We mould plastic parts for other firms and want a toy of our own to fill our presses. It is a walking robot, remote-controlled, that sprays mist like smoke, for sale to families with school-age children.

1. Volume: 60,000 a year.
2. On smooth indoor floors it steps with alternate legs, soles level. It also glides at 0.15 m/s or more, and turns.
3. It sprays visible mist from plain water for 15 minutes per fill. Nothing a child can touch, mist included, may be hot.
4. Parents can refill it, rinse it and replace whatever clogs without opening the body.
5. The head turns, and the arms swing, lift and bend by hand. They stay where they are put.
6. It takes a child's 20 N at a fist or a sole, and falls from 850 mm.
7. It stands without tipping on a slope of 8°, and rolls onto a ramp of 3°.
8. With arms down it fits a carton space 360 mm high, 260 wide and 160 deep. It weighs 850 g at most.
9. One charge gives an hour of mixed play, walking half of the time and spraying a third. It charges from USB-C at 5 V within four hours. The battery can only be reached with a tool, and whatever fastens its cover stays with the cover.
10. It also answers hand gestures, speaks, plays music and lights up.
11. It must pass EN 71-1 and EN IEC 62115.
12. Our toolroom can build moulds with two side movements at most. Assembly is by hand with changing staff: no step may need skilled adjustment, and a lead in the wrong place must do no harm.

# The design

**What the brief asks of the structure**

At 850 g the robot weighs 8.3 N, so a child's 20 N outweighs it at the limbs and the weight governs the drive. A fall from 850 mm, with 7.1 J, hits harder than either. The fist is 137 mm from the shoulder's side hinge, so 20 N there gives 2.7 N m. I make the robot 320 mm high, with the legs 88 mm apart.

**Decisions**

1. **Walk on driven feet.** A robot that truly balances must carry its weight on one foot. That takes 8.3 N × 44 mm = 0.37 N m at each hip, plus several servos. Fixed legs on wheels are simple but do not step. I put a motor and wheels in each foot and let the legs swing freely. Pulsing the feet alternately gives steps, driving both gives a glide, and opposite directions turn the robot.

2. **Keep the soles level with a parallelogram.** Each thigh is 49 mm from hip to knee, with an acetal link running 11 mm behind it.
   - The hips swing ±14°, so one foot gains 2 × 49 × sin 14° = 24 mm on the other.
   - 20 N along the floor at the sole, 106 mm below the knee, loads the link with 20 × 106 / 10.7 = 198 N. Its weakest section, at the upper eye, is 3.3 × 4 mm, which gives 15 MPa.
   - A rocker in the pelvis moves the legs in opposition.
   - A spring across each knee pulls with 4.3 N at mid-stride (3.5 mm × 1.23 N/mm) and takes up the play of the pins.

3. **Gear for floor speed.** A size 130 motor gives 1 mN m at 8,000 rpm.
   - Three 8:30 stages give 52.7:1, so the axle turns at 152 rpm. On 24 mm tyres that is 0.19 m/s.
   - Two stages would give 0.71 m/s, too fast for a toy that steps.
   - At 90% a stage the axle gets 1 × 52.7 × 0.73 = 38 mN m; I rate it at 35. The tyres slip at about 23, within that rating.
   - The 3° ramp asks 8.3 × sin 3° / 2 × 12 mm = 2.6 mN m per foot.
   - Plain bores carry the axles; the pins and axles are steel. There is no brake: gear drag has to hold the robot, which is to be tested.

4. **Skids instead of longer feet.** Skids under toe and heel stand 1.6 mm off the floor. The heel's is 27.8 mm behind the drive axle, so it clears a ramp of 3.3°. When the robot leans, the skids lengthen its base.

5. **Make mist without heat.** Boiling off 30 ml an hour takes 30 g × 2.6 kJ/g / 3600 s = 22 W and makes hot steam. A vibrating mesh disc needs 1.5 W and boils nothing.
   - A wick feeds the disc from a welded ABS tank in the back pack.
   - Two screws outside release the nozzle cap. Disc and seal then lift off on the disc's leads, the wick draws out, and the tank can be rinsed.
   - The lid is a tray. It sheds spilt water over a drip edge 21 mm behind the wall with the switch and the charging socket.

6. **Hold poses with clicks and rubber.** The shoulder swing carries the whole arm, so it has a spring-loaded detent disc with clicks every 15°. The spring presses with 15 to 17 N on 47° flanks at a radius of 8 mm, which gives about 0.15 N m before friction. A 60 g arm with its centre 80 mm out needs 0.05. Side lift, elbow and neck turn against squeezed rubber rings, which need no adjustment. Each of these four joints has moulded end stops.

7. **Split every limb section into two ABS shells.** At this volume injection moulding suits every plastic piece. Walls are 2 mm (gauntlets 1.6), mostly with 1° to 1.5° of draft. Halves that part on a middle plane trap hinges, drives and leads, and bosses entering sleeves by 1 mm locate them. Blow-moulded limbs would need fewer joints but could not carry bosses and bearings inside.

8. **Let the chest plates take a fall on the face.** They stand furthest forward on the chest. Their rims and bosses rest on the floors of closed pockets, so a blow goes into the shell and the screw only retains the plate.

9. **One cell, and leads meant to allow no harmful swap.**
   - Cell: 3.7 V × 0.6 Ah = 2.2 Wh. Mixed play averages 2 W: (0.7 / 2 + 0.4 / 3 + 0.02) A × 3.7 V, plus brief sound.
   - Running draw: motors 0.7 A, disc 0.4, speaker 0.2, lamps 0.02, so 1.3 A. The resettable fuse holds 1.5 A when cool; what it holds in the warm body has to be worked out.
   - The kinds of lead differ in plug series or number of pins at the main board, but the lamp leads' far plugs also fit the motor sockets. The motor leads pass through the hollow hip pivots, whose 5.6 mm bore lets the 4.25 × 3.2 mm plug through.
   - Lead loops let the torso's back be plugged in while it is held 50 mm away.

**Making the pieces**

- Shells, wheels, gearboxes, tank: ABS, moulded.
- Gears, link, rocker, hip pivots, detent discs, idler wheels: acetal, moulded, as they slide.
- Visor, sensor window, waist lens: polycarbonate. Tyres: TPE. Filler plug: silicone.
- Shoulder stub and hip pivot need two side cores each, the most in any tool.
- Wheel and idler axles: cold-headed steel with knurls and shoulders, so wheels are pressed home without measuring.
- Springs: coiled; the wick's is stainless. Circuit boards: FR4, soldered.
- Bought: motors, cell, mesh disc, seal, wick, speaker, switches, socket, emitter, pins, rings, washers and 78 tapping screws.

**Assembly and service**

1. Fit trims, chest plates, button, window and boards to the torso front.
2. Build and close the gearboxes; press on the wheels.
3. Close each thigh round pivot and link, then each shin round thigh, drive and sole. Grease the leg's joints before closing them.
4. Lay rocker and legs in the pelvis front and close it with the back, which carries the speaker.
5. Build the arms; screw detent disc, spring and washer onto the stub.
6. Put the wick's spring into the tank and weld on the lid. Fit switch, socket and tank to the torso back.
7. Lay pelvis and arms in the torso front, try each soldered lead on the plug-in tester, plug in the leads, with the mist disc and the head lamp's plug left hanging out, and close it.
8. Close the helmet round the neck. Fit wick, disc, nozzle cap, cell and door.

Owners need only a screwdriver, for the nozzle cap and the battery door.

**Check against the brief**

1. Volume: moulding suits it; the hours for 60,000 × 78 = 4.7 million screws a year by hand have to be worked out.
2. Glide: met at 3.7 V, 0.19 m/s against 0.15; to be tested on a nearly empty cell. Soles level: met by the parallelogram. Stepping and turning: to be tested. I estimate that swinging the legs asks 0.38 N of each foot, and that the robot would start to turn instead at 0.8 N. This depends on greased joints.
3. Mist: to be tested. The tank holds an estimated 9.6 ml; 15 minutes at 30 ml/h needs 7.5. There is no heater, but a dry disc draws 1.9 W: the controller must switch it off, and its warmth is to be measured.
4. Refilling and a new wick: met. Rinsing: missed, as the water can reach the cell (first weak spot below). A new mesh disc: missed. It can be wiped from outside, but its leads plug into the main board, so replacing it means opening the torso. Before release the leads need a plug and socket that stay dry and are within reach once the nozzle cap is off.
5. Posing: shoulder swing met on paper, 0.15 N m against 0.05; the rubber-ring joints to be tested.
6. 20 N: not shown. The leg link's 15 MPa is below acetal's yield of about 60, but the stress from the pin pressed into its lower eye is still to be worked out; whole limbs to be tested. Falls from 850 mm: to be tested.
7. Ramp: to be tested. On paper the skids clear 3.3°, but at 3° that leaves only about 0.15 mm, which soft tyres may take up, so the skids must be set higher. Slope of 8°: to be tested; I estimate 10°.
8. Size: met, 320 × about 233 × 137 mm with the legs at full stride, inside 360 × 260 × 160. Mass: about 750 g, estimated piece by piece, which is under 850; to be weighed.
9. Play: to be tested. 2.2 Wh / 2 W = 1.1 h leaves only a tenth in hand, which an aged cell loses, so a cell of higher capacity is needed. Charging: 0.6 Ah / 0.21 A = 2.9 h, plus the charger's final taper; to be tested. Battery door: met, two captive screws (2.2 mm threads behind 1.9 mm holes).
10. Gestures, voice, music, lights: speaker and emitter are drawn; the boards' circuits are not, and the controller's software is still to be written. Remote control: the handset isn't in the model yet and has to be designed.
11. Standards: to be tested.
12. Side movements: met, two at most. Leads: open for the plugs, as a lamp lead with both ends in the main board ties a motor's driver to a controller output, so its far plug needs a pin count of its own; soldered ends rely on the wires' colours, which changing staff can mix up, so each soldered lead passes a plug-in tester before it meets the main board; the two motor leads can still be exchanged, which reverses the turns and shows in the final test. Skilled adjustment: none is planned; the motor pinions have no shoulder to stop on, so they are pressed on to a gauge.

Weak spots, of which the first two and the last stay open:

- Switch, socket and battery door have no gaskets and rely on the drip edge. A fall or a rinse gets past it, and a wet lithium cell can catch fire: before release the cell's bay must keep water out at its door and lead opening yet let a failing cell's gas escape, and switch, socket and boards must withstand the water that also enters at the seams, the power button and the hole for the disc's leads, all tested with the robot lying down full and under the tap. Neither this protection nor the reachable plug and socket for the mist disc is in the model yet. Still to be worked out are a level seat for the door's gasket, as the pockets for the door's screws break into the bay's rim; a vent that passes gas but no water; and a dry place for the disc's plug, which is 5.5 mm wide where the nozzle cap's hood has 4.4 inside.
- With both motors stalled and the mist disc dry, all loads draw 1.93 A, above the fuse's 1.5, so the controller's software must switch a motor off once it has drawn its driver's limit of 0.6 A for half a second.
- The gears' contact ratio falls from 1.3 to about 1.1 when all play is taken up.
- Some mould faces shut on each other at only 1°, which wears them, so they get hardened inserts.
- 78 screws are a lot of handwork.

design.py (build123d, millimetres) builds the pieces and their assembly, and ends with product, the parts list, where each made piece names the folder of its shop programs. Its other words: bodies: what moves as one, the first standing still; joins: how the copies of a body hold; joints: a tree, each at 0 in the pose drawn; stops: copies that meet at the end of a range; followers: pushed along until they touch; rolls: how it runs on the floor; cables: drawn only; order: each copy with the way it comes from, and how far; show: about six seconds of the product at work; along: threaded on before the wire is fixed; in_place: wound, tied or threaded where it sits; yearly: how many are made in a year; spec: the ratings, loads, sizes and flows of such a product. Part 1 of 4:

FILE: design.py
"""Walking mist robot: moulded shells, a gear motor in each foot, parallelogram legs, hand-posed arms and an ultrasonic mist unit."""
import math
from bisect import bisect
from collections import namedtuple
from functools import cache
from itertools import accumulate

from build123d import *


# ---------------------------------------------------------------- Main sizes
WALL, COVER_WALL, DRAFT, PIN_DRAFT = 2, 1.6, 1, 0.5
COVE = WALL / 2  # the radius in which walls meet inside
SHOULDER_X, SHOULDER_Z, UPPER_ARM = 77.5, 243, 37
LEG_X, KNEE_Z, THIGH = 44, 106, 49
LINK_OFFSET = 11  # the short side of each leg's parallelogram
CHILD = 20  # newtons at a fist or a sole, which the limbs' pins and stops bear

NECK_TURN, STRIDE = 4, 10.5
SWING, LIFT, BEND = (-7.5, 22.5), (15, 61), (63, 0)
HIP_Z = KNEE_Z + THIGH * math.cos(math.radians(STRIDE))
STEP = THIGH * math.sin(math.radians(STRIDE))

# Shells part on one of these planes. Side 1 is the front or outer half, side -1 the back or inner half.
# Outlines are (across, up[, corner radius]); crests are (across, up, height over the parting).
FRONT, FLANK, FLAT = Plane.XZ, Plane.YZ, Plane.XY
DOWN_FRONT = Plane((0, 0, 0), x_dir=(0, 0, -1), z_dir=(0, -1, 0))
DOWN_FLANK = Plane((0, 0, 0), x_dir=(0, 0, -1), z_dir=(1, 0, 0))
UP_FRONT = Plane((0, 0, 0), x_dir=(0, 0, 1), z_dir=(0, -1, 0))
FAR = 70

# Thread-forming screws and their mouldings
Screw = namedtuple("Screw", "d length head high pilot boss clear well sleeve floor")
LARGE = Screw(2.6, 8, 4.9, 2.16, 2.0, 5.4, 2.8, 5.5, 8.1, 2.0)
SMALL = Screw(2.2, 6.5, 4.2, 1.83, 1.7, 4.4, 2.4, 4.8, 7.2, 1.5)
CAPTIVE, CAPTIVE_WAIST = SMALL._replace(length=11, clear=1.9), (1.5, 6.5)  # its thread is driven through the smaller hole once, and keeps it there; the waist's diameter and length
SPIGOT, LEAD_IN = 1, 0.4  # each boss enters its sleeve so far, and sets the halves to each other; the chamfer at the mouth of a bore


# ---------------------------------------------------------------- Sculpted bodies
def cross_section(x, y0, y1, z0, z1, n, mid, slope, side):
    """The outline across X at x: y0 to y1 wide at height mid, z0 to z1 high. n: 2 an ellipse, 3 full, 6 nearly square; (above, below) if they differ. Both halves lean in from mid by slope, the draft."""
    y, half, edges = (y0 + y1) / 2, (y1 - y0) / 2, []
    for high, power in zip((z1 - mid, z0 - mid), n if isinstance(n, tuple) else (n, n)):
        if abs(high) < 1e-6:
            edges.append(Edge.make_line((x, y1, mid), (x, y0, mid)))
            continue
        lean = min(slope * abs(high), 0.6 * half)
        turns = [k * math.pi / 400 for k in range(401)]
        rise = [abs(math.sin(t)) ** (2 / power) if 0 < k < 400 else 0 for k, t in enumerate(turns)]
        fine = [Vector(x, y + (half - lean * r) * math.copysign(abs(math.cos(t)) ** (2 / power), math.cos(t)), mid + high * r) for t, r in zip(turns, rise)]
        run = [0, *accumulate((b - a).length for a, b in zip(fine, fine[1:]))]
        spots = [(bisect(run, s := run[-1] * k / 12) - 1, s) for k in range(1, 12)]
        points = [fine[0], *(fine[i] + (fine[i + 1] - fine[i]) * ((s - run[i]) / (run[i + 1] - run[i])) for i, s in spots), fine[-1]]
        ways = [Vector(0, -lean, way * high).normalized() * (run[-1] / 12) for way in (1, -1)]
        edges.append(Edge.make_spline(points, ways, parameters=list(range(13)), scale=False))
    return Wire([edges[side < 0], Edge.make_line((x, y0, mid), (x, y1, mid))] if side else edges)


def rounded(s, depth, how):
    """Rows that close the end s over depth: a "dome", a barrel about "y" or "z" (which narrows at its tip, for draft), or "flat" with an edge of that radius."""
    x, y0, y1, z0, z1, n, mid = s
    y, out = (y0 + y1) / 2, []
    for f in (0.12, 0.2, 0.3, 0.4, 0.5, 0.6, 0.7, 0.8, 0.87, 0.93, 0.97, 0.99, 1):
        fy, fz = {"dome": (f, f), "y": (1, f), "z": (f, 1 - (1 - f) ** 4 * 1.3), "flat": (1, 1)}[how]
        edge = abs(depth) * (1 - f) * (how == "flat")
        out.append((x + depth * (1 - math.sqrt(1 - f * f)), y + (y0 - y) * fy + edge, y + (y1 - y) * fy - edge, mid + (z0 - mid) * fz + edge, mid + (z1 - mid) * fz - edge, n, mid))
    return out


def even(rows):
    """Rows at even steps, on curves that pass through the given ones and never overshoot them: a loft through uneven sections bulges."""
    flat = [(*r[:5], *(r[5] if isinstance(r[5], tuple) else (r[5], r[5])), r[6]) for r in rows]
    steps = [math.hypot(b[0] - a[0], max(abs(v - u) for u, v in zip(a[1:5], b[1:5]))) for a, b in zip(flat, flat[1:])]
    rates = [[(v - u) / h for u, v in zip(a, b)] for a, b, h in zip(flat, flat[1:], steps)]
    slopes = [rates[0], *([2 * p * q / (p + q) if p * q > 0 else 0 for p, q in zip(a, b)] for a, b in zip(rates, rates[1:])), rates[-1]]
    out, count = [], min(max(round(sum(steps) / 15), 20), 40)
    for i in range(count):
        s, k = i * sum(steps) / (count - 1), 0
        while k < len(steps) - 1 and s > steps[k]:
            s, k = s - steps[k], k + 1
        t, h = s / steps[k], steps[k]
        r = [(1 + 2 * t) * (1 - t) ** 2 * a + t * (1 - t) ** 2 * h * p + t * t * (3 - 2 * t) * b + t * t * (t - 1) * h * q for a, b, p, q in zip(flat[k], flat[k + 1], slopes[k], slopes[k + 1])]
        out.append((*r[:5], (r[5], r[6]), r[7]))
    return out


def laid(rows, wall, start, end, past):
    rows = [(*r[:5], r[5] if len(r) > 5 else 2.5, r[6] if len(r) > 6 else (r[3] + r[4]) / 2) for r in rows]
    if wall:
        slope = lambda k, i: (rows[min(k + 1, len(rows) - 1)][i] - rows[max(k - 1, 0)][i]) / (rows[min(k + 1, len(rows) - 1)][0] - rows[max(k - 1, 0)][0])
        rows = [(r[0], *(r[i] + wall * math.hypot(1, slope(k, i)) * (1 if i % 2 else -1) for i in range(1, 5)), *r[5:]) for k, r in enumerate(rows)]
    for way, how in ((1, start), (-1, end)):
        first, rest = (rows[0], rows[1:]) if way > 0 else (rows[-1], rows[-2::-1])
        first = (first[0] + way * (wall if how else -past * bool(wall)), *first[1:])
        rows = ((rounded(first, way * max(how[0] - wall, 1), how[1]) if how else [first]) + rest)[::way]
    return even(rows)


def body(rows, wall=0.0, start=None, end=None, side=0, past=1.0, draft=1.5, at=Plane.XY):
    """A smooth solid along X through rows (x, y0, y1, z0, z1, n, mid); n and mid may be left off; mid = z0 (a flat bottom) is for solid bodies with square or dome ends only.
    start, end: (depth, "dome", "y", "z" or "flat") closes that end inside the first or last x, round or with an edge radius, and the next row lies further in than depth; None cuts it square and leaves it open.
    With wall: the room inside, which runs past an open end. side: 1 or -1 gives only what lies above or below mid; a room then reaches 1 past it, so that a half shell is the one less the other. at: where X, Y and Z lie."""
    rows = [(*r[:6], r[6] - side * bool(wall)) for r in laid(rows, wall, start, end, past)]
    near = [(rows[max(k - 1, 0)], rows[min(k + 1, len(rows) - 1)]) for k in range(len(rows))]
    steep = [min(math.hypot(1, max(abs(b[1] - a[1]), abs(b[2] - a[2])) / (b[0] - a[0])), 4) for a, b in near]
    return Solid.make_loft([at * cross_section(*r, math.tan(math.radians(draft)) * s, side) for r, s in zip(rows, steep)])


# ---------------------------------------------------------------- Drafted features
def tan(degrees):
    return math.tan(math.radians(degrees))


def polar(radius, degrees, centre=(0, 0)):
    return centre[0] + radius * math.cos(math.radians(degrees)), centre[1] + radius * math.sin(math.radians(degrees))


def flipped(points):
    return [(-p[0], *p[1:]) for p in reversed(points)]


def both(points):
    """A symmetric outline or crest from its +x half."""
    return [*points, *flipped([p for p in points if p[0]])]


def oblong(u0, u1, v0, v1, r=0):
    return [(u0, v0, r), (u1, v0, r), (u1, v1, r), (u0, v1, r)]


def stroke(path, width=0.8):
    """The outline of a line of that width."""
    points = [Vector(*p) for p in path]
    ways = [(b - a).normalized() for a, b in zip(points, points[1:])]
    mitres = [Vector(-(a + b).Y, (a + b).X) * (width / 2 / (1 + a.dot(b))) for a, b in zip(ways[:1] + ways, ways + ways[-1:])]
    return [(q.X, q.Y) for q in [p + m for p, m in zip(points, mitres)] + [p - m for p, m in zip(points, mitres)][::-1]]


def contour(outline, inset=0.0):
    """The closed wire of an outline, moved in by inset."""
    points = [Vector(p[0], p[1]) for p in outline]
    hand = math.copysign(1, sum(a.cross(b).Z for a, b in zip(points, points[1:] + points[:1])))
    corners = []
    for k, p in enumerate(points):
        a, b = (p - points[k - 1]).normalized(), (points[(k + 1) % len(points)] - p).normalized()
        p = p + Vector(-(a + b).Y, (a + b).X) * (hand * inset / (1 + a.dot(b)))
        if len(outline[k]) > 2 and outline[k][2]:
            r, half = max(outline[k][2] - inset * math.copysign(1, hand * a.cross(b).Z), 0.3), math.acos(a.dot(b)) / 2
            corners.append((p - a * r * math.tan(half), p + (b - a).normalized() * r * (1 / math.cos(half) - 1), p + b * r * math.tan(half)))
        else:
            corners.append((p,))
    edges = []
    for here, there in zip(corners, corners[1:] + corners[:1]):
        edges += [Edge.make_three_point_arc(*here)] if len(here) > 1 else []
        edges.append(Edge.make_line(here[-1], there[0]))
    return Wire(edges)


def pad(plane, side, outline, high, base=0.0, wall=0.0, draft=DRAFT, bevel=0.0, inset=0.0):
    """An outline raised from base to high on that side, leaning in by draft. With wall: the room inside it, open at the base."""
    levels = [(base - bool(wall), 0), (high - wall, 0)]
    if bevel:
        cut = max(bevel - 0.6 * wall, 0.3)
        levels[1:] = [(high - wall - cut, 0), (high - wall, cut)]
    wires = [plane.offset(side * h) * contour(outline, inset + wall + more + (h - base) * tan(draft)) for h, more in levels]
    if not draft and not bevel:
        return Solid.extrude(Face(wires[0]), plane.z_dir * side * (levels[1][0] - levels[0][0]))
    return Solid.make_loft(wires, ruled=True)


def blunted(solid, way, radius):
    """A pad with the edge of its end rounded; way points out of that end."""
    return solid.fillet(radius, solid.faces().sort_by(Axis((0, 0, 0), way))[-1].edges())


def rooted(ground, tower, radius=COVE):
    """Two bodies as one, with a radius where the tower rises from the ground."""
    whole = ground + tower
    return whole.fillet(radius, new_edges(ground, tower, combined=whole))


def coved(room, radius=COVE):
    """A room that is drawn smaller by radius, grown back with all its edges round, so that the walls about it meet in that radius."""
    return Part() + [solid.offset_3d(None, radius).fix() for solid in room.solids()]


def pin(plane, at, start, end, d, draft=0.0):
    """A round pin or hole from one height to another; d holds at start, and it widens by draft."""
    foot = Plane(plane.from_local_coords((at[0], at[1], start)), x_dir=plane.x_dir, z_dir=plane.z_dir * math.copysign(1, end - start))
    long = abs(end - start)
    return Solid.make_cone(d / 2, d / 2 + long * tan(draft), long, foot) if draft else Solid.make_cylinder(d / 2, long, foot)


def lead_in(plane, at, mouth, out, d, deep=LEAD_IN):
    """The chamfer of a bore whose mouth lies at that height and opens toward out, 1 or -1."""
    return pin(plane, at, mouth - out * (deep + 0.1), mouth + out * 0.1, d - 0.2, 45)


def turned(plane, at, profile):
    """A profile of (radius, height[, corner radius]) revolved about the plane's normal through at."""
    centre = plane.from_local_coords((at[0], at[1], 0))
    cut = Plane(centre, x_dir=plane.x_dir, z_dir=-plane.y_dir)
    return Solid.revolve(Face(cut * contour(profile)), 360, Axis(centre, plane.z_dir))


def rib(plane, side, outline, tip=0.0):
    """A rib that ends at the height tip, and thickens toward the wall."""
    return pad(plane, side, outline, FAR, tip, draft=-PIN_DRAFT)


def flat_rib(plane, side, outline, tip=0.0, more=0.0):
    """A rib of flat faces. more: grown all round, to be taken from a room that is then coved."""
    grown = pad(plane, side, [p[:2] for p in outline], FAR, tip - more, draft=-PIN_DRAFT, inset=-more * tan(45 - PIN_DRAFT / 2))
    return Solid(Shell([Face(Wire.make_polygon([edge @ 0 for edge in face.outer_wire().order_edges()])) for face in grown.faces()])).fix()


def beyond(plane, side, level=0.0):
    """All that lies higher than level on that side."""
    return pad(plane, side, oblong(-400, 400, -400, 400), 300, level, draft=0)


@cache
def facet_planes(crest, base):
    """The facets of the convex body over a crest: normal and distance. Upright ones lean in from the base by the draft."""
    points = {(u, v, h) for u, v, high in crest for h in (high, base)}
    with BuildPart() as hull:
        ConvexPolyhedron(sorted(points), align=Align.NONE)
    planes = []
    for face in hull.part.faces():
        n, p = face.normal_at(), min(face.vertices(), key=lambda v: v.Z).center()
        if -0.5 < n.Z < math.sin(math.radians(DRAFT)):
            n = (Vector(n.X, n.Y).normalized() + Vector(0, 0, tan(DRAFT))).normalized()
        if not any((n - m).length < 1e-5 for m, _ in planes):
            planes.append((n, n.dot(p)))
    return planes


def faceted(plane, side, crest, wall=0.0, base=0.0):
    """Angular armour: the convex body over a crest. With wall: the room inside it, open at the base."""
    planes = [(n, d + bool(wall) if n.Z < -0.5 else d - wall) for n, d in facet_planes(tuple(crest), base)]
    faces = []
    for n, d in planes:
        ring = [Plane(n * d, z_dir=n).from_local_coords(corner[:2]) for corner in oblong(-900, 900, -900, 900)]
        for m, e in planes:
            over, kept = [p.dot(m) - e for p in ring], []
            for k, p in enumerate(ring):
                if over[k] * over[k - 1] < 0 and min(abs(over[k]), abs(over[k - 1])) > 1e-7:
                    kept.append(p + (ring[k - 1] - p) * (over[k] / (over[k] - over[k - 1])))
                if over[k] < 1e-7:
                    kept.append(p)
            ring = kept
        if len(ring) > 2:
            faces.append(Face(Wire.make_polygon([plane.from_local_coords((p.X, p.Y, side * p.Z)) for p in ring])))
    return Solid(Shell(faces)).fix()


def prisms(plane, side, marks):
    """Upright prisms over outlines, or over circles given as (across, up, diameter)."""
    return [pin(plane, m, 0, side * FAR, m[2]) if isinstance(m, tuple) else pad(plane, side, m, FAR, draft=0) for m in marks]


def raised(plane, side, marks, proud):
    """Relief: the marks, as far as they lie within the enlarged body proud."""
    return [s for p in prisms(plane, side, marks) for s in (p & proud).solids()]


def sunk(plane, side, marks, floor):
    """Panel lines and recesses: the marks, down to the reduced body floor."""
    return [s for p in prisms(plane, side, marks) for s in (p - floor).solids()]


def scored(mark, floor):
    """A panel line on a steep upper facet of the front. Its upper wall leans up, and leaves no feather edge."""
    beds = [face for face in (prisms(FRONT, 1, [mark])[0] & floor).faces() if face.normal_at().Y < -0.1]
    return [*sunk(FRONT, 1, [mark], floor), *(Solid.extrude(bed, (0, -1, 1)) for bed in beds)]


def depth_under(room, plane, side, at, radius=1.0):
    """How high the room reaches over a small circle."""
    rays = [Axis(plane.from_local_coords(polar(radius, a, at[:2])), plane.z_dir * side) for a in (10, 130, 250)]
    return min(max((p - ray.position).dot(ray.direction) for p, _ in room.find_intersection_points(ray)) for ray in rays)


# Fixings are (across, up, height at which boss and sleeve meet, screw). Side 1 has the bosses, side -1 the sleeves.
def posts(plane, side, fixings, end=FAR):
    return [pin(plane, f, f[2] + SPIGOT * (side < 0), side * end, f[3].boss if side > 0 else f[3].sleeve, PIN_DRAFT) for f in fixings]


def post_tips(plane, side, fixings):
    """What of the posts stands over the parting."""
    return posts(plane, side, [f for f in fixings if side * (f[2] + SPIGOT * (side < 0)) < 0], 0)


def wells(plane, fixings):
    return [pin(plane, f, f[2] - f[3].floor, -FAR, f[3].well, PIN_DRAFT) for f in fixings]


def pilots(plane, side, fixings, room):
    """Pilot holes, cored down to the wall."""
    return [pin(plane, f, f[2] - side * 0.5, side * min(depth_under(room, plane, side, f), side * f[2] + 9 * f[3].pilot), f[3].pilot + 0.06, -PIN_DRAFT) for f in fixings]


def screw_holes(plane, side, fixings, room):
    if side > 0:
        return pilots(plane, side, fixings, room)
    return [*wells(plane, fixings), *(pin(plane, f, f[2], f[2] - 4, f[3].clear) for f in fixings), *(pin(plane, f, f[2], f[2] + 2, f[3].boss + 0.2) for f in fixings),
            *(lead_in(plane, f, f[2] + SPIGOT, 1, f[3].boss + 0.2) for f in fixings)]


def clip_slit(plane, side, at, wire):
    """The slit in a rib that pinches a pair of wires, and so takes their pull."""
    return pad(plane, side, oblong(at[0] - 0.9 * wire, at[0] + 0.9 * wire, at[1] - 2, at[1] + 2), 4, -1, draft=PIN_DRAFT)


def mirrored(left):
    with BuildPart() as part:
        add(left)
        mirror(about=Plane.YZ, mode=Mode.REPLACE)
    return part.part


# ---------------------------------------------------------------- Head
HELMET = [(272, -21, 21, -20, 19.5, (3, 2.5), 0), (284, -22.2, 22.2, -23, 20.5, (3, 2.5), 0), (299, -21.7, 21.7, -24, 21, (2.9, 2.4), 0),
          (306, -20, 20, -22.5, 20.5, (2.8, 2.3), 0), (319, -16.5, 16.5, -20, 18.5, (2.7, 2.3), 0)]
CROWN, JAW_Z = (8.5, "dome"), 275
NECK_Z, NECK_R = 268.5, 18.3
NECK_POST, NECK_FLANGE, NECK_LUG, NECK_RANGE = 14, 20, (14, 6), 45  # diameters; the lug's reach and width
NECK_RING = (14, 2, 1.6)  # friction ring of 40 Shore A silicone: bore, cord, squeezed height
EAR_Z, EAR_R, EAR_X = 292.3, 8.8, 26.7
VISOR = both([(0, 303.6, 30), (17.2, 299.2, 0.8), (17.2, 288.8, 0.8), (3.4, 288.8), (3.4, 290.8)])
VISOR_BACK, VISOR_EAR, INSERT_WALL = 11, 1.2, 1.5
BROW = both([(0, 306.6), (12, 305.8), (18.6, 302), (18.6, 299), (0, 299)])
CREST, CREST_BAND = both([(5.3, 304.7), (6.5, 323)]), both([(12.4, 304), (14.6, 323)])
CHIN = [oblong(-6.5, 6.5, 269.1, 271.6), oblong(-6.5, 6.5, 272.4, 276)]
MASK = both([(12.5, 289, 19.5), (12.5, 275.6, 19.5), (3, 289, 22), (3, 274.3, 22.5)])
NOSE = both([(3.3, 290.6, 22), (2.5, 288.5, 24), (4, 277, 25.2), (5.3, 274.1, 23.2)])
CHEEK = [(13.3, 288.6, 19.8), (19.3, 288.6, 17), (19.5, 276, 16.5), (13.3, 275.6, 19.5)]
CHEEK_RIBS, CHEEK_PITCH = 5, 2.2
HELMET_SCREWS = [(x, z, 0, LARGE) for x, z in ((12.5, 283.5), (-12.5, 283.5), (0, 309.5))]
HEAD_LAMP = (0, 283, VISOR_BACK + VISOR_EAR, LARGE)
HEAD_CLIP_Z = 290


def helmet_body(side, wall=0.0):
    return body(HELMET, wall, end=CROWN, side=side, at=UP_FRONT)


def under(side, z):
    """All below the height z, with draft."""
    return pad(FRONT, side, oblong(-60, 60, z - 40, z), FAR, -2, draft=-DRAFT)


def ears(side, wall=0.0):
    """Round ear pods, with draft on their end faces."""
    pod = [(0, 16), (EAR_R - wall, 16), (EAR_R - wall, EAR_X - wall, 2.4 - wall), (0, EAR_X - wall)]
    pods = [turned(FLANK, (0, EAR_Z), [(r, s * x, *c) for r, x, *c in pod]) for s in (1, -1)]
    return [p & pad(FRONT, side, oblong(-EAR_X + 0.1, EAR_X - 0.1, 270, 320), 20, wall=wall, draft=2) for p in pods]


def neck_ring(side, wall=0.0):
    r, z = NECK_R - wall, NECK_Z + 0.1 + wall
    groove = [] if wall else [(r, 271.7), (r - 0.25, 272), (r, 272.3)]
    return turned(FLAT, (0, 0), [(0, z - 1), (r, z - 1), *groove, (r, 280), (0, 280)]) & pad(FRONT, side, oblong(-30, 30, z, 290), 30, -bool(wall))


@cache
def helmet_skin(side):
    with BuildPart() as skin:
        add(helmet_body(side))
        add(pad(FRONT, side, CREST_BAND, 30) & helmet_body(side, -0.4))
        add(pad(FRONT, side, CREST, 30) & helmet_body(side, -1))
        add(under(side, JAW_Z), mode=Mode.SUBTRACT)
        add([neck_ring(side), *ears(side)])
        if side > 0:
            add(raised(FRONT, 1, [BROW], helmet_body(1, -0.7)))
            add([faceted(FRONT, 1, crest, base=12) for crest in (MASK, NOSE)])
            add([pad(FRONT, 1, block, NECK_R + 0.5, 16) for block in CHIN])
            add(raised(FRONT, 1, [(0, 281.3, 13.5)], faceted(FRONT, 1, MASK, -0.7, 12)))
            for s, cheek in ((1, CHEEK), (-1, flipped(CHEEK))):
                add(faceted(FRONT, 1, cheek, base=6))
                slats = [oblong(s * 14.2, s * 18.5, z, z + 1) for z in (277.2 + k * CHEEK_PITCH for k in range(CHEEK_RIBS))]
                add(sunk(FRONT, 1, slats, faceted(FRONT, 1, cheek, 0.5) + helmet_body(1, 0.3)), mode=Mode.SUBTRACT)
    return skin.part


def helmet(side):
    reach, width = NECK_LUG
    stop = polar(reach, 90 - NECK_RANGE)[0] + polar(width / 2, NECK_RANGE)[0] + 0.1
    with BuildPart() as room:
        add(helmet_body(side, WALL))
        add(under(side, JAW_Z + WALL), mode=Mode.SUBTRACT)
        add([neck_ring(side, WALL), *ears(side, WALL)])
        if side > 0:
            add([faceted(FRONT, 1, MASK, WALL + 0.2, 12), pad(FRONT, 1, both([(1.3, 287.5), (2.4, 277.6)]), 22.3, 12, draft=2)])
        plain = room.part
        add(posts(FRONT, side, HELMET_SCREWS), mode=Mode.SUBTRACT)
        if side > 0:
            add(posts(FRONT, 1, [HEAD_LAMP]), mode=Mode.SUBTRACT)
        else:
            add([rib(FRONT, -1, oblong(s * stop, s * 20, 269, 275), 6) for s in (1, -1)], mode=Mode.SUBTRACT)  # neck stops
            add(rib(FRONT, -1, oblong(-2.7, 2.7, HEAD_CLIP_Z - 0.7, HEAD_CLIP_Z + 0.7)), mode=Mode.SUBTRACT)
    with BuildPart() as part:
        add(helmet_skin(side))
        add(room.part, mode=Mode.SUBTRACT)
        add(post_tips(FRONT, side, HELMET_SCREWS))
        add([*screw_holes(FRONT, side, HELMET_SCREWS, plain), pin(FLAT, (0, 0), NECK_Z - 1, NECK_Z + 4, NECK_POST + 0.3)], mode=Mode.SUBTRACT)
        if side > 0:
            add(pad(FRONT, 1, VISOR, 30, VISOR_BACK, inset=-0.2), mode=Mode.SUBTRACT)
            add(pilots(FRONT, 1, [HEAD_LAMP], plain), mode=Mode.SUBTRACT)
        else:
            add(clip_slit(FRONT, -1, (0, HEAD_CLIP_Z), 0.8), mode=Mode.SUBTRACT)
    return part.part


def make_helmet_front():
    return helmet(1)


def make_helmet_back():
    return helmet(-1)


def visor_bulb(wall=0.0):
    rows = [(284, -21, 21, -5, 19.2, 2.8, 0), (295, -21, 21, -5, 20.6, 2.8, 0), (308, -21, 21, -5, 19.4, 2.8, 0)]
    return body(rows, wall, side=1, at=UP_FRONT)


def visor_skin():
    return pad(FRONT, 1, VISOR, 30, VISOR_BACK) & visor_bulb()


def make_visor():
    x, z, high, screw = HEAD_LAMP
    with BuildPart() as part:
        add(visor_skin())
        add(pad(FRONT, 1, [(-3, z - 3, 2.5), (3, z - 3, 2.5), (3, 291.5), (-3, 291.5)], high, VISOR_BACK, draft=0))  # ear
        add(pad(FRONT, 1, VISOR, 30, VISOR_BACK, INSERT_WALL) & visor_bulb(INSERT_WALL), mode=Mode.SUBTRACT)
        add(pin(FRONT, (x, z), 0, 20, screw.clear), mode=Mode.SUBTRACT)
    return part.part


# ---------------------------------------------------------------- Torso
SIDE_X, BACK_Y = 56, 30
WAIST = [(15, 178.3), (39.5, 187.5)]  # the vee on which torso and pelvis meet
CHEST_RIM = [(46, 267.2, 0), (52, 250, 0), (49.8, 197, 0), *((x, z, 0) for x, z in reversed(WAIST))]
CHEST = {1: both([*CHEST_RIM, (18, 267, 5), (45, 266.8, 7), (14, 253.5, 27), (45, 252.5, 24.5), (15, 246, 38), (15, 239.5, 45.5), (16.5, 229, 48), (16, 214, 46),
                  (16, 196, 40.5), (15, 179, 32.5), (48, 249, 22), (43, 214, 27), (47.5, 197.5, 8), (38, 188, 17)]),
         -1: both([*CHEST_RIM, (44, 266.5, 12), (42, 256, 27), (41, 246, BACK_Y), (39, 194.5, BACK_Y), (48, 248, 21), (47, 199, 16), (36, 187.5, 21), (15, 179, 24)])}
WING_RIM = [(44, 267.7, 0), (52.5, 267.5, 0), (SIDE_X, 256, 0), (SIDE_X, 202.5, 0), (53, 195.5, 0), (49.3, 195.5, 0), (41.5, 216.5, 0), (38, 232, 0)]
WING = {1: [*WING_RIM, (52, 267, 6), (46, 267.3, 10), (SIDE_X, 255, 10), (48.5, 250, 23), (42.5, 217, 31), (SIDE_X, 204, 12), (52.5, 196, 10), (50, 196, 10), (40, 231, 34)],
        -1: [*WING_RIM, (52, 267, 8), (46, 267.3, 11), (SIDE_X, 255, 15), (47, 250, 24), (43, 217, 25), (SIDE_X, 204, 14), (52.5, 196, 10), (50, 196, 10)]}
YOKE_RIM = [(29.8, 270.3, 0), (46.6, 268.3, 0), (47.3, 249, 0), (25.3, 249, 0)]
YOKE = {1: [*YOKE_RIM, (30, 269.8, 12), (46, 267.8, 13), (30.5, 266.3, 18.5), (45, 265, 18.5), (26.3, 252, 27.5), (46, 251.5, 25.7)],
        -1: [*YOKE_RIM, (30, 269.8, 11), (46, 267.8, 11), (29, 259, 24), (44, 258, 24)]}
YOKE_PANEL = [(33, 264.2), (41.5, 263.3), (43.2, 253.5), (29, 253.8)]
PECTORAL = [(8, 228.6, 47.6), (18, 228.4, 47), (36, 230.7, 45), (39.8, 217, 39), (18.4, 203, 42), (7.5, 210.5, 45.3), (46.5, 247, 23), (44, 216, 29), (24, 232, 40)]
CHEVRON = [(48.3, 250.6, 23.3), (46, 251.8, 25.2), (16.3, 228.8, 49.2), (18.8, 228.6, 48.2), (15, 239.3, 45.9)]
THROAT = both([(6, 262.5, 19.5), (5.6, 256.5, 24.5), (5, 251.5, 30.5), (7.5, 263.5, 16.5), (7.5, 250, 28)])
COLLAR = ([(17.5, 259, 22), (19.6, 266, 14), (23.5, 271.8, 9), (29, 271.8, 9), (28, 266, 21), (25.6, 253.3, 30), (21, 258, 27), (24, 266, 20.5), (16, 253, 30)],
          [(5.5, 252.3, 30.5), (17.2, 260, 20.5), (25.5, 257, 25), (25.4, 253, 29), (12.6, 246.9, 38), (8.3, 247.4, 37.5), (12.5, 250.5, 37.5), (24, 257, 28.5), (8.5, 252, 34)])
COLLAR_SCREW, COLLAR_PEG = (23, 260, 14, SMALL), (14, 252)
PLATE = [(9, 226.7, 48.4), (18.3, 226.2, 47.3), (31.3, 227.5, 45.5), (34.4, 217.8, 41.3), (18.4, 205.2, 43), (8.4, 212, 46.2)]
PLATE_RIDGE = [(19.5, 221.4, 51.5), (18.6, 207, 45.6)]
PLATE_BACK, PLATE_PLAY = 39, 0.15  # the floor of the pocket in which a chest plate stands, and its play there
PLATE_OUTLINE, PLATE_EDGE = [(x, z, 0.8) for x, z, _ in PLATE], 0.6  # the radius of the rim's edge, which clears the pocket's cove
PLATE_SCREW = (19.5, 218, PLATE_BACK, SMALL)
PLATE_GATE, GATE_RELIEF = (14, 225.4), (2, 0.6)  # the gate on the rim; diameter and depth of the dimple in the floor that takes its vestige
BUTTON = both([(7.3, 230.6, 1), (4.9, 210.2, 1)])
BUTTON_Z, BUTTON_STOP, BUTTON_PLAY, BUTTON_TRAVEL = 220, 39, 0.4, 0.3  # the play keeps the switch from being held down
WINDOW, WINDOW_SEAT, PINHOLE = (0, 192.4, 5.5), 35.5, (-13.7, 192.6, 2)
LOUVRES = [both([(14.6 - 0.7 * k, 233.3 + 2.1 * k), (14.2 - 0.7 * k, 234.5 + 2.1 * k)]) for k in range(3)]
BEZEL = both([(12, 181.5), (18.4, 172.4), (7.6, 144.3)])

# Inside and behind
TORSO_SCREWS = [(s * x, z, meet, LARGE) for s in (1, -1) for x, z, meet in ((37, 261.5, 0), (45.5, 221.5, 0), (26, 191, -3))]
BOARD, MAIN_BOARD_Y, SENSOR_BOARD_Y = 1.6, 22, 29
MAIN_BOARD_SCREWS = [(s * x, z, MAIN_BOARD_Y, SMALL) for s in (1, -1) for x, z in ((21, 240), (24, 199.5))]
SENSOR_BOARD_SCREWS = [(x, z, SENSOR_BOARD_Y, SMALL) for x, z in ((8.5, 202), (-8.5, 202), (0, 236.5))]
# The ways between the rooms of chest and wing, which leave the wall between them a blunt rim
WING_WAY = {1: [(x, z, y) for z, y, *across in ((200.3, 0, 43, 50.3), (204.3, 8, 43, 49), (213.6, 20, 42, 46.5), (218.3, 26, 41.2, 43.8), (219.5, 27.5, 41, 42.9), (240, 27.5, 41, 42.7), (250, 19, 43, 47), (257.5, 14, 43, 47.3), (262.5, 8, 43, 47.8), (264.8, 0, 43, 48)) for x in across],
            -1: [(x, z, y) for z, y, *across in ((200.3, 0, 43, 50.3), (204, 8, 43, 49.5), (211, 17, 43, 48), (218, 21.2, 42.5, 45.8), (246, 21.2, 43.5, 47.6), (253, 17, 43, 47.9), (262, 8, 43, 47.8), (264.8, 0, 43, 48)) for x in across]}
PACK_HALF, PACK_TOP, PACK_BACK = 30, 260, 48
PACK = both([*((PACK_HALF, z, y) for z in (PACK_TOP, 228.5) for y in (0, PACK_BACK - 4)), (PACK_HALF - 3, PACK_TOP, PACK_BACK), (PACK_HALF - 3, 231.5, PACK_BACK)])
BAY, BAY_FLOOR, DOOR = oblong(-28, 28, 199.6, 214.4, 2), 12, oblong(-36, 36, 196.5, 217.5, 3)
CELL_END, PLUG_BAY, PLUG_FLOOR = 24.5, oblong(4, 27.7, 203.7, 210.3, 1), 4.5  # the cell's plug lies in a pocket under it
DOOR_SCREWS = [(s * 32.3, 207, -(BACK_Y - CAPTIVE.floor - 1.9), CAPTIVE) for s in (1, -1)]
DOOR_LUGS = [oblong(s * 28.8, s * 35.8, 203.3, 210.7, 1) for s in (1, -1)]
PANEL_Z, SWITCH_X, SOCKET_X, PANEL_HOLES, PANEL_Y = 223.3, 14, -14, 16, 22
PANEL_SCREWS = [(x + s * PANEL_HOLES / 2, PANEL_Z, -PANEL_Y, SMALL) for x in (SWITCH_X, SOCKET_X) for s in (1, -1)]
TANK_Y, TANK_TOP, COAMING = 34, PACK_TOP + 1.5, 1.4  # the tank hangs in a hatch on top of the pack, and its lid lies over the hatch's raised edge
TANK = oblong(-23, 23, TANK_Y - 10, TANK_Y + 10, 4)
TANK_SCREWS = [(s * 26.2, TANK_Y) for s in (1, -1)]
MIST_LEAD_WAY = oblong(-3.1, 3.1, TANK_TOP + 1.2, TANK_TOP + 4.8, 0.6)  # in the throat; it passes the disc's plug, 5.5 x 3.2
EMITTER_SHROUD, SHROUD_SEAT = 5.8, 36
JOURNAL, STUB_FLANGE, DETENT_FACE, BEARING_X, DETENT_BOX_X, DETENT_SIDE = 12, 20.6, 48.1, 52.4, 36.3, 21.2
SECTOR = [(16.5, DETENT_FACE), (16.5, DETENT_FACE + 1.2), (12.3, BEARING_X - 0.4)]  # the rim of the quarter sector on the stub that stops the swing: radius and x
TAB_X, TAB_WIDTH, LEAD_WAY = 26, 11, (7.2, 13, 10.5)  # the ways for the leads through the waist: from x, to x, depth


def pair(crest):
    return crest, flipped(crest)


def throat(side, wall=0.0):
    return turned(FLAT, (0, 0), [(0, 250), (NECK_R - wall, 250), (NECK_R - wall, 272), (0, 272)]) & pad(FRONT, side, oblong(-30, 30, 240, NECK_Z), 30, wall=wall)


def torso_bodies(side, wall=0.0):
    bodies = [*(faceted(FRONT, side, crest, wall) for crest in (CHEST[side], *pair(WING[side]), *pair(YOKE[side]))), throat(side, wall)]
    if side > 0:
        return bodies + [faceted(FRONT, 1, crest, wall, 15) for crest in pair(PECTORAL)]
    pack = faceted(FRONT, -1, PACK, wall)
    return bodies + [pack] if wall else [rooted(bodies[0], pack), *bodies[1:]]


def back_rooms():
    """The rooms of the back, coved: chest, yokes and pack as one about the detent boxes, and the wings."""
    middle = Part() + [faceted(FRONT, -1, crest, WALL + COVE) for crest in (CHEST[-1], *pair(YOKE[-1]), PACK)] - [detent_box(-1, s, COVE) for s in (1, -1)]
    return [coved(middle), *(coved(faceted(FRONT, -1, crest, WALL + COVE)) for crest in pair(WING[-1])), throat(-1, WALL)]


def neck_post(side):
    """The flanged post on which the helmet turns."""
    under_flange = NECK_Z + 0.1 + WALL + NECK_RING[2]
    profile = [(0, NECK_Z - 1), (NECK_POST / 2, NECK_Z - 1), (NECK_POST / 2, under_flange - 0.1), (NECK_FLANGE / 2, under_flange + 0.1), (NECK_FLANGE / 2, under_flange + 1.9), (0, under_flange + 2.5)]
    post = turned(FLAT, (0, 0), profile) & beyond(FRONT, side)
    return post if side > 0 else post + pad(FRONT, -1, oblong(-NECK_LUG[1] / 2, NECK_LUG[1] / 2, under_flange + 0.2, under_flange + 1.8), NECK_LUG[0], 8, draft=PIN_DRAFT)


def cups(fixings):
    """Pockets for the bosses of a trim that is screwed on from inside."""
    return [pin(FRONT, f, f[2], FAR, f[3].boss + 0.3, PIN_DRAFT) for f in fixings]


def cup_walls(fixings):
    return [pin(FRONT, f, f[2] - f[3].floor, FAR, f[3].sleeve, PIN_DRAFT) for f in fixings]


def plate_pockets(wall=0.0):
    """The pockets whose floors bear the chest plates. With wall: their outsides."""
    more = PLATE_PLAY + wall
    return [blunted(pad(FRONT, 1, outline, FAR, PLATE_BACK - wall, draft=-PIN_DRAFT, inset=-more), (0, 1, 0), PLATE_EDGE + more) for outline in pair(PLATE_OUTLINE)]


@cache
def chest_surface(seats=FAR):
    """The front before its pockets and panel lines, as the collar trims lie on it. The seats in their hollows end at that height."""
    with BuildPart() as skin:
        add(torso_bodies(1))
        add([faceted(FRONT, 1, crest, base=15) for crest in (THROAT, *pair(CHEVRON))])
        add([faceted(FRONT, 1, crest, WALL + 0.3, 1) - beyond(FRONT, 1, seats) for crest in pair(COLLAR[0])])
    return skin.part


@cache
def torso_skin(side):
    with BuildPart() as skin:
        if side > 0:
            add(chest_surface(COLLAR_SCREW[2]))
            add(raised(FRONT, 1, pair([(29, 206.3), (36.5, 199.8), (44.5, 206), (41, 215)]), faceted(FRONT, 1, CHEST[1], -1.2)))
            belly = [(0, 187.4), (8, 186.8), (15, 184.8), (36, 193), (42, 197.5)]
            lines = [stroke(flipped(belly[1:]) + belly, 0.7), oblong(-15, 15, 195.5, 196.2), *pair(stroke([(23.3, 192.3), (35.5, 198.3)], 0.7))]
            add(sunk(FRONT, 1, [*lines, (12.3, 189.8, 3), (-12.3, 189.8, 3)], faceted(FRONT, 1, CHEST[1], 0.35)), mode=Mode.SUBTRACT)
            add(sunk(FRONT, 1, LOUVRES, faceted(FRONT, 1, CHEST[1], 0.9)), mode=Mode.SUBTRACT)
            add(sunk(FRONT, 1, [oblong(-4.8, 4.8, 257, 261.8)], faceted(FRONT, 1, THROAT, 0.4, 15) + beyond(FRONT, -1, -15)), mode=Mode.SUBTRACT)
            for s, yoke, wing, pectoral, panel in zip((1, -1), pair(YOKE[1]), pair(WING[1]), pair(PECTORAL), pair(YOKE_PANEL)):
                add(sunk(FRONT, 1, [panel], faceted(FRONT, 1, yoke, 0.4)), mode=Mode.SUBTRACT)
                add(scored(stroke([(s * 31.5, 267.6), (s * 44.5, 266.2)]), faceted(FRONT, 1, yoke, 0.4)), mode=Mode.SUBTRACT)
                add(sunk(FRONT, 1, [stroke([(s * 44, 226), (s * 52, 232)], 0.7)], faceted(FRONT, 1, wing, 0.35)), mode=Mode.SUBTRACT)
                add(sunk(FRONT, 1, [[(s * 29, 227.2), (s * 34.2, 228.2), (s * 37.3, 218), (s * 32, 216.5)]], faceted(FRONT, 1, pectoral, 0.9, 15) + beyond(FRONT, -1, -15)), mode=Mode.SUBTRACT)
            add([*plate_pockets(), *(pin(FRONT, p, PLATE_BACK - GATE_RELIEF[1], PLATE_BACK + 1, GATE_RELIEF[0], DRAFT) for p in both([PLATE_GATE]))], mode=Mode.SUBTRACT)
            add([*cups(both([COLLAR_SCREW])), *(pin(FRONT, (s * COLLAR_PEG[0], COLLAR_PEG[1]), 24, FAR, 2.7, PIN_DRAFT) for s in (1, -1))], mode=Mode.SUBTRACT)
        else:
            add(torso_bodies(-1))
            add([pad(FLAT, 1, TANK, TANK_TOP, PACK_TOP - 1.5, inset=-COAMING - 0.1), *(pin(FLAT, p, TANK_TOP, PACK_TOP - 1.5, SMALL.boss, DRAFT) for p in TANK_SCREWS)])
            add([blunted(pad(FRONT, -1, BAY, FAR, BAY_FLOOR, draft=-DRAFT), (0, -1, 0), COVE), pad(FRONT, -1, DOOR, FAR, BACK_Y - WALL, draft=-3), pad(FRONT, -1, PLUG_BAY, BAY_FLOOR + COVE, PLUG_FLOOR, draft=-DRAFT)], mode=Mode.SUBTRACT)
            add([pad(FRONT, -1, oblong(s * 27, s * 35.95, 203, 211, 1), BACK_Y, -DOOR_SCREWS[0][2], draft=0) for s in (1, -1)], mode=Mode.SUBTRACT)
            add([pin(FRONT, f, f[2] - 1, f[2] + deep, d, -PIN_DRAFT) for f in DOOR_SCREWS for d, deep in ((f[3].d + 0.4, CAPTIVE_WAIST[1] - f[3].floor), (f[3].pilot + 0.14, f[3].length - 0.5))], mode=Mode.SUBTRACT)
            add([pad(FRONT, -1, oblong(CELL_END + 0.1, 29, z, z + 1.4), BAY_FLOOR + 11, BAY_FLOOR, draft=PIN_DRAFT) for z in (202.1, 210.5)])  # the cell's lead runs between these
            add(sunk(FRONT, -1, [oblong(-18, 18, z, z + 1.6, 0.7) for z in range(235, 256, 4)], faceted(FRONT, -1, PACK, 0.6)), mode=Mode.SUBTRACT)
        add(neck_post(side))
    return skin.part


def detent_box(side, s, more=0.0):
    """The box that keeps the detent disc from turning. In the back it is coved with the room."""
    half, end, back = DETENT_SIDE / 2 + 0.2, DETENT_FACE - 0.3, DETENT_BOX_X - 1.5
    box = both([(half + 0.3, back), (half + 1.3, back + 1), (half + 1.3, end), (half, end), (half, DETENT_BOX_X, COVE)])
    outline = [(s * x, SHOULDER_Z + z, *r) for z, x, *r in box]
    return rib(FRONT, 1, outline) if side > 0 else flat_rib(FRONT, -1, outline, more=more)


def shoulder_ribs(side, s):
    """The stub's bearing, the detent box and, in the back, the two stops of the swing with the web that backs them."""
    half, end, reach = DETENT_SIDE / 2 + 0.2, DETENT_FACE - 0.3, SECTOR[0][0] + 0.2
    upper = [(end - 0.5, half), (SIDE_X, half), (SIDE_X, half + 2), (end + 2.2, half + 2), (end + 2.2, reach), (end - 0.5, reach)]
    rear = [(end - 0.4, 0.06), (SIDE_X, 0.06), (SIDE_X, 2.4), (end + 2, 2.4), (end + 2, half + 1), (end - 0.4, half + 1)]
    ribs = [(oblong(BEARING_X, SIDE_X, -8.5, 8.5), 0), *[(upper, 0), (rear, half + 0.1)] * (side < 0)]
    return [detent_box(side, s), *(rib(FRONT, side, [(s * x, SHOULDER_Z + z) for x, z, *_ in outline], tip) for outline, tip in ribs)]


def lead_ways(side, hands):
    inner, outer, depth = LEAD_WAY
    return [pad(FRONT, side, oblong(s * inner, s * outer, WAIST[0][1] - 3.3, WAIST[0][1] + 3.7), depth, -1, draft=3) for s in hands]


def deck_holes():
    """The hatch for the tank, and the pilot holes for its screws."""
    return [pad(FLAT, 1, TANK, TANK_TOP + 1, PACK_TOP - 4, draft=-DRAFT, inset=-0.15), *(pin(FLAT, p, PACK_TOP - 4, TANK_TOP + 1, SMALL.pilot) for p in TANK_SCREWS)]


def torso(side):
    trim_screws = both([COLLAR_SCREW])
    inner_screws = MAIN_BOARD_SCREWS if side > 0 else PANEL_SCREWS
    plain = Part() + torso_bodies(side, WALL)
    with BuildPart() as room:
        add(plain if side > 0 else back_rooms())
        add([faceted(FRONT, side, crest, base=-1) for crest in pair(WING_WAY[side])])
        add([*posts(FRONT, side, TORSO_SCREWS), *shoulder_ribs(side, 1), *shoulder_ribs(side, -1)], mode=Mode.SUBTRACT)
        add([pin(FRONT, f, f[2], side * FAR, f[3].boss, PIN_DRAFT) for f in inner_screws], mode=Mode.SUBTRACT)
        if side > 0:
            add([*plate_pockets(SMALL.floor), *cup_walls(trim_screws), *(pin(FRONT, (s * COLLAR_PEG[0], COLLAR_PEG[1]), 22.5, FAR, 5.2, PIN_DRAFT) for s in (1, -1))], mode=Mode.SUBTRACT)
            add([pin(FRONT, WINDOW, WINDOW_SEAT, FAR, WINDOW[2] + 2.6), *(rib(FRONT, 1, oblong(-4, 4, z, z + 1.6), BUTTON_STOP) for z in (208.5, 230.7))], mode=Mode.SUBTRACT)
            add([*posts(FRONT, 1, SENSOR_BOARD_SCREWS), pin(FRONT, PINHOLE, SHROUD_SEAT - 3, FAR, EMITTER_SHROUD + 2.6, PIN_DRAFT)], mode=Mode.SUBTRACT)
        else:
            tub = blunted(pad(FRONT, -1, BAY, BACK_Y, BAY_FLOOR - WALL, draft=-DRAFT, inset=-1.7), (0, -1, 0), COVE + 1.5)
            tub = rooted(tub, pad(FRONT, -1, PLUG_BAY, BAY_FLOOR, PLUG_FLOOR - 1.5, draft=-DRAFT, inset=-1.5))
            add(rooted(pad(FRONT, -1, DOOR, FAR, BACK_Y - 2 * WALL + 0.3, inset=-1.5, draft=-DRAFT), tub), mode=Mode.SUBTRACT)
            add([rib(FRONT, -1, oblong(math.copysign(28.5, x), x + math.copysign(2.3, x), z - 2.2, z + 2.2), -meet - screw.length - 1) for x, z, meet, screw in DOOR_SCREWS], mode=Mode.SUBTRACT)
            add([pad(FRONT, -1, lug, FAR, -DOOR_SCREWS[0][2] - 1.6, draft=-DRAFT, inset=-1.6) for lug in DOOR_LUGS], mode=Mode.SUBTRACT)
    with BuildPart() as part:
        add(torso_skin(side))
        add(room.part, mode=Mode.SUBTRACT)
        add(post_tips(FRONT, side, TORSO_SCREWS))
        add([*screw_holes(FRONT, side, TORSO_SCREWS, plain), *pilots(FRONT, side, inner_screws, Part() + torso_bodies(side, WALL - 0.5))], mode=Mode.SUBTRACT)
        add(pin(FLAT, (0, 0), 262, 280, NECK_POST - 2 * WALL), mode=Mode.SUBTRACT)
        for s in (1, -1):
            add([pin(FLANK, (0, SHOULDER_Z), s * (BEARING_X - 1), s * (SIDE_X + 2), JOURNAL + 0.25), pin(FLANK, (0, SHOULDER_Z), s * (DETENT_BOX_X - 3), s * (DETENT_BOX_X + 1), LARGE.well + 0.5)], mode=Mode.SUBTRACT)
        if side > 0:
            add([*wells(FRONT, trim_screws), *(pin(FRONT, f, f[2] - 3, f[2] + 1, f[3].clear) for f in trim_screws + both([PLATE_SCREW]))], mode=Mode.SUBTRACT)
            add([pad(FRONT, 1, BUTTON, 55, BUTTON_STOP - 1, inset=-0.25, draft=PIN_DRAFT), *(pin(FRONT, hole, 30, 50, hole[2]) for hole in (WINDOW, PINHOLE))], mode=Mode.SUBTRACT)
            add([pin(FRONT, WINDOW, 30, WINDOW_SEAT, WINDOW[2] + 2.5), pin(FRONT, PINHOLE, SHROUD_SEAT, SENSOR_BOARD_Y, EMITTER_SHROUD + 0.15, DRAFT), *pilots(FRONT, 1, SENSOR_BOARD_SCREWS, plain)], mode=Mode.SUBTRACT)
            add(pad(FRONT, 1, both([(12.6, 182.4), (15.8, 177.8)]), 40, -2), mode=Mode.SUBTRACT)
        else:
            add([pad(FRONT, -1, oblong(s * TAB_X - TAB_WIDTH / 2 - 0.2, s * TAB_X + TAB_WIDTH / 2 + 0.2, 176, 187.2), WALL + 0.1, -1, draft=0) for s in (1, -1)], mode=Mode.SUBTRACT)
            add([pad(FRONT, -1, oblong(x - w, x + w, PANEL_Z - h, PANEL_Z + h, 1.5), 35, 25, draft=0) for x, w, h in ((SWITCH_X, 3.7, 1.8), (SOCKET_X, 4.7, 1.9))], mode=Mode.SUBTRACT)
            add([*deck_holes(), pad(FRONT, -1, MIST_LEAD_WAY, NECK_R + 1, NECK_R - 4, draft=0), *lead_ways(-1, (1, -1)), pad(FRONT, -1, oblong(4.1, 9, 203.8, 210.2, 0.9), PLUG_FLOOR + 0.5, 1, draft=0)], mode=Mode.SUBTRACT)
    return part.part


def make_torso_front():
    return torso(1)


def make_torso_back():
    return torso(-1)


@cache
def make_left_collar():
    x, z, seat, screw = COLLAR_SCREW
    with BuildPart() as part:
        add([faceted(FRONT, 1, crest) for crest in COLLAR])
        add(chest_surface(), mode=Mode.SUBTRACT)
        add([pin(FRONT, (x, z), seat, FAR, screw.boss, PIN_DRAFT) & faceted(FRONT, 1, COLLAR[0], 0.5), pin(FRONT, COLLAR_PEG, 24.5, 32.5, 2.5, PIN_DRAFT)])
        add(pin(FRONT, (x, z), seat - 1, seat + 6.5, screw.pilot), mode=Mode.SUBTRACT)
    return part.part


def make_right_collar():
    return mirrored(make_left_collar())


def chest_plate_skin(wall=0.0):
    sides = pad(FRONT, 1, PLATE_OUTLINE, 60, PLATE_BACK, wall, inset=0.02)
    return faceted(FRONT, 1, PLATE + PLATE_RIDGE, wall, PLATE_BACK) & (sides if wall else blunted(sides, (0, 1, 0), PLATE_EDGE))

@cache
def make_left_chest_plate():
    """Its rim and its boss stand on the floor of a pocket in the chest, and a screw from inside holds it there."""
    with BuildPart() as part:
        add(chest_plate_skin())
        add(chest_plate_skin(INSERT_WALL) - posts(FRONT, 1, [PLATE_SCREW]), mode=Mode.SUBTRACT)  # boss
        add(pilots(FRONT, 1, [PLATE_SCREW], chest_plate_skin(INSERT_WALL / 2)), mode=Mode.SUBTRACT)
    return part.part


def make_right_chest_plate():
    return mirrored(make_left_chest_plate())


def button_skin(wall=0.0):
    face = faceted(FRONT, 1, [*both([(9, 233, 48.6), (9, 208, 45.2), (4.6, 229.5, 49.6), (3, 211.5, 47.2)])], wall, 30)
    return pad(FRONT, 1, BUTTON, 60, BUTTON_STOP - INSERT_WALL, wall, PIN_DRAFT) & face


def make_power_button():
    with BuildPart() as part:
        add(button_skin())
        add(pad(FRONT, 1, oblong(-3.5, 3.5, 208, 233, 1), BUTTON_STOP, BUTTON_STOP - INSERT_WALL, draft=0))  # keeps it in
        add(coved(button_skin(1.5 * INSERT_WALL), INSERT_WALL / 2), mode=Mode.SUBTRACT)
        add([pin(FRONT, (0, BUTTON_Z), SENSOR_BOARD_Y + 5 + BUTTON_PLAY, 47.3, 3, PIN_DRAFT), rib(FRONT, 1, oblong(-9, 9, BUTTON_Z - 0.55, BUTTON_Z + 0.55), BUTTON_STOP - INSERT_WALL) & button_skin(0.5)])
    return part.part


def make_sensor_window():
    r = WINDOW[2] / 2 - 0.05
    with BuildPart() as part:
        with BuildSketch(Plane.XZ):
            add(Face(contour([(0, 2.8), (r - 1.2, 2.8), (r - 1.2, -1.1), (r + 1.2, -1.1), (r + 1.2, 0), (r, 0), (r, 4.4, 1.4), (0, 4.9)])))
        revolve(axis=Axis.Z)
    return part.part


def make_emitter_shroud():
    """A black sleeve from the board to the pinhole, so that the emitter's light leaves the chest and none reaches the receiver inside."""
    r, long = EMITTER_SHROUD / 2, SHROUD_SEAT - SENSOR_BOARD_Y - 0.05
    with BuildPart() as part:
        add(turned(FLAT, (0, 0), [(2, 0), (r + 0.06, 0), (r, long - LEAD_IN), (r - LEAD_IN, long), (PINHOLE[2] / 2 - 0.1, long), (PINHOLE[2] / 2 - 0.05, long - 1), (1.6, long - 1), (1.65, 1.8), (1.97, 1.2)]))
    return part.part


def make_battery_door():
    with BuildPart() as part:
        add(pad(FRONT, -1, DOOR, BACK_Y, BACK_Y - WALL, draft=0, inset=0.2))
        add([pad(FRONT, -1, oblong(x - 0.6, x + 0.6, 202, 212), BACK_Y - WALL, BAY_FLOOR + 14.7, draft=0) for x in (-14, 14)])  # these hold the cell down
        add([pad(FRONT, -1, lug, BACK_Y - WALL, -DOOR_SCREWS[0][2], draft=0) for lug in DOOR_LUGS])
        add([*(pin(FRONT, f, -20, -40, f[3].clear) for f in DOOR_SCREWS), *wells(FRONT, DOOR_SCREWS)], mode=Mode.SUBTRACT)
        add([pad(FRONT, -1, oblong(x - 0.6, x + 0.6, 202, 212), 40, BACK_Y - 0.4, draft=0) for x in range(-6, 7, 3)], mode=Mode.SUBTRACT)
    return part.part


# ---------------------------------------------------------------- Pelvis
BELT_Z, HIP_WALL_X, BEZEL_BACK, PELVIS_BACK = 172.3, 30, 31, 26
BELT_RIM = [(39.5, BELT_Z, 0), (39.5, 190, 0)]
BELT = {1: both([*BELT_RIM, (39, BELT_Z, 18), (39, 190, 13), (29, BELT_Z, 26.5), (33, 190, 23), (17, BELT_Z, 30.3), (17, 190, 30.3)]),
        -1: both([*BELT_RIM, (39, BELT_Z, 14), (39, 190, 14), (28, BELT_Z, 24), (28, 190, 24)])}
HIPS_RIM = [(HIP_WALL_X, 181, 0), (HIP_WALL_X, 143, 0), (28, 140.5, 0)]
HIPS = {1: both([*HIPS_RIM, (HIP_WALL_X, 181, 21), (HIP_WALL_X, 150, 22), (21, 181, 27.5), (21, 148.5, 27.5), (27.5, 141, 14)]),
        -1: both([*HIPS_RIM, (HIP_WALL_X, 181, 18), (HIP_WALL_X, 148, 18), (22, 181, 23), (22, 147, 23), (27.5, 141, 13)])}
CROTCH_RIM = [(21.5, 183, 0), (21.5, 141, 0), (19.3, 129, 0), (5, 127.8, 0)]
CROTCH = {1: both([*CROTCH_RIM, (20, 183, 29), (20, 147, 29), (6, 183, 30.5), (6, 146.5, 30.5), (18.6, 129.7, 16), (5, 128.5, 17.5)]),
          -1: both([*CROTCH_RIM, (19, 183, PELVIS_BACK), (19, 136, PELVIS_BACK), (18.6, 129.7, 16), (5, 128.5, 18)])}
GUSSET = both([(29, 173.5, 26.5), (17, 173.5, 30.6), (15, 165, 30.3), (19, 166, 29)])
BELT_PANEL = [(33.6, 183.6), (33, 178.8), (23.4, 175), (18.6, 177.6), (19, 178.2)]
BEZEL_CREST = both([(11, 180.5, 35.5), (16.3, 172.2, 37), (6.2, 146, 38.5), (0, 172, 41), (9, 171.5, 39.8), (4, 150, 40), *((x, z, 33.5) for x, z in BEZEL[:3])])
LENS, LENS_WALL = both([(0, 167.3), (9, 170.6), (11.7, 166.6), (6.2, 158.3), (3.6, 150.3)]), 1.3
BEZEL_SCREWS = [(s * 13, 172, BEZEL_BACK - 2, SMALL) for s in (1, -1)]
PELVIS_SCREWS = [(s * x, z, 0, screw) for s in (1, -1) for x, z, screw in ((22, 171.5, LARGE), (12.3, 135.7, SMALL))]
WAIST_LAMP = (0, 146.5, 21, LARGE)
SPEAKER_Z, SPEAKER_D, SPEAKER_HIGH = 151, 27, 6.5
FOAM, FOAM_GAP = 3, 2.1  # foam washers, free and squeezed
SPEAKER_SCREWS = [(s * 17, SPEAKER_Z, -(PELVIS_BACK - WALL - SPEAKER_HIGH - FOAM_GAP), SMALL) for s in (1, -1)]
PIVOT_D, PIVOT_END, PIVOT_BORE, PIVOT_RIB_X = 12, 8, 5.6, 23.9  # the bore passes the motor lead's plug, 4.25 x 3.2
KEY_Y, KEY_HALF = (-12, 14.2), 6.3  # the pivot's key, which fills a window in the pelvis
TAIL_X, TAIL_Y, TAIL_HALF = 6.3, (3.1, 6.7), 2  # its tail, which rests in a rib near the middle
PEG_R, PEG_WIDE, PEG_HIGH, HIP_RANGE = 10, 6.4, 4.3, 14  # the peg by which a thigh works the rocker
ROCKER_D, ROCKER_Z, ROCKER_RIB_Z = 7, HIP_Z + 7.9, 167.6


def waist_vee(side, lower=0.0):
    """The room that the torso takes out of the belt."""
    (x0, z0), (x1, z1) = WAIST
    return pad(FRONT, side, both([(x0, z0), (2 * x1 - x0, 2 * z1 - z0), (2 * x1 - x0, 210)]), FAR, -2, draft=-PIN_DRAFT, inset=-0.1 - lower)


def pelvis_body(side, wall=0.0):
    return (Part() + [faceted(FRONT, side, crest[side], wall) for crest in (BELT, HIPS, CROTCH)]) - waist_vee(side, wall)


@cache
def pelvis_skin(side):
    with BuildPart() as skin:
        add(pelvis_body(side))
        if side > 0:
            add([faceted(FRONT, 1, GUSSET, base=20), pad(FRONT, 1, both([(13.5, 177.3), (17.3, 172.2), (7, 145.3)]), BEZEL_BACK, 25, draft=0)])
            add(sunk(FRONT, 1, pair(BELT_PANEL), faceted(FRONT, 1, BELT[1], 0.8)), mode=Mode.SUBTRACT)
            add(sunk(FRONT, 1, [(s * 24.6, 154, 4.2) for s in (1, -1)], faceted(FRONT, 1, HIPS[1], 0.7)), mode=Mode.SUBTRACT)
            add(raised(FRONT, 1, [(s * 24.6, 154, 2) for s in (1, -1)], faceted(FRONT, 1, HIPS[1], 0.1)))
            lines = [oblong(s * x, s * (x + 1), 148, top) for s in (1, -1) for x, top in ((13.5, 157), (16.5, 163))]
            slots = [[(s * 10.3, 145), (s * 15, 145), (s * 14, 138), (s * 9.5, 138)] for s in (1, -1)] + [oblong(-4.5, 4.5, z, z + 1.6) for z in (132.5, 136, 139.5)]
            add(sunk(FRONT, 1, lines + slots, faceted(FRONT, 1, CROTCH[1], 0.6)), mode=Mode.SUBTRACT)
            add(cups(BEZEL_SCREWS), mode=Mode.SUBTRACT)
        else:
            for x in (TAB_X, -TAB_X):  # tabs that the torso's lowest screws hold
                add(pad(FRONT, -1, [(x - TAB_WIDTH / 2, 179.5), (x + TAB_WIDTH / 2, 179.5), (x + TAB_WIDTH / 2, 196, 4), (x - TAB_WIDTH / 2, 196, 4)], WALL, draft=0))
    return skin.part
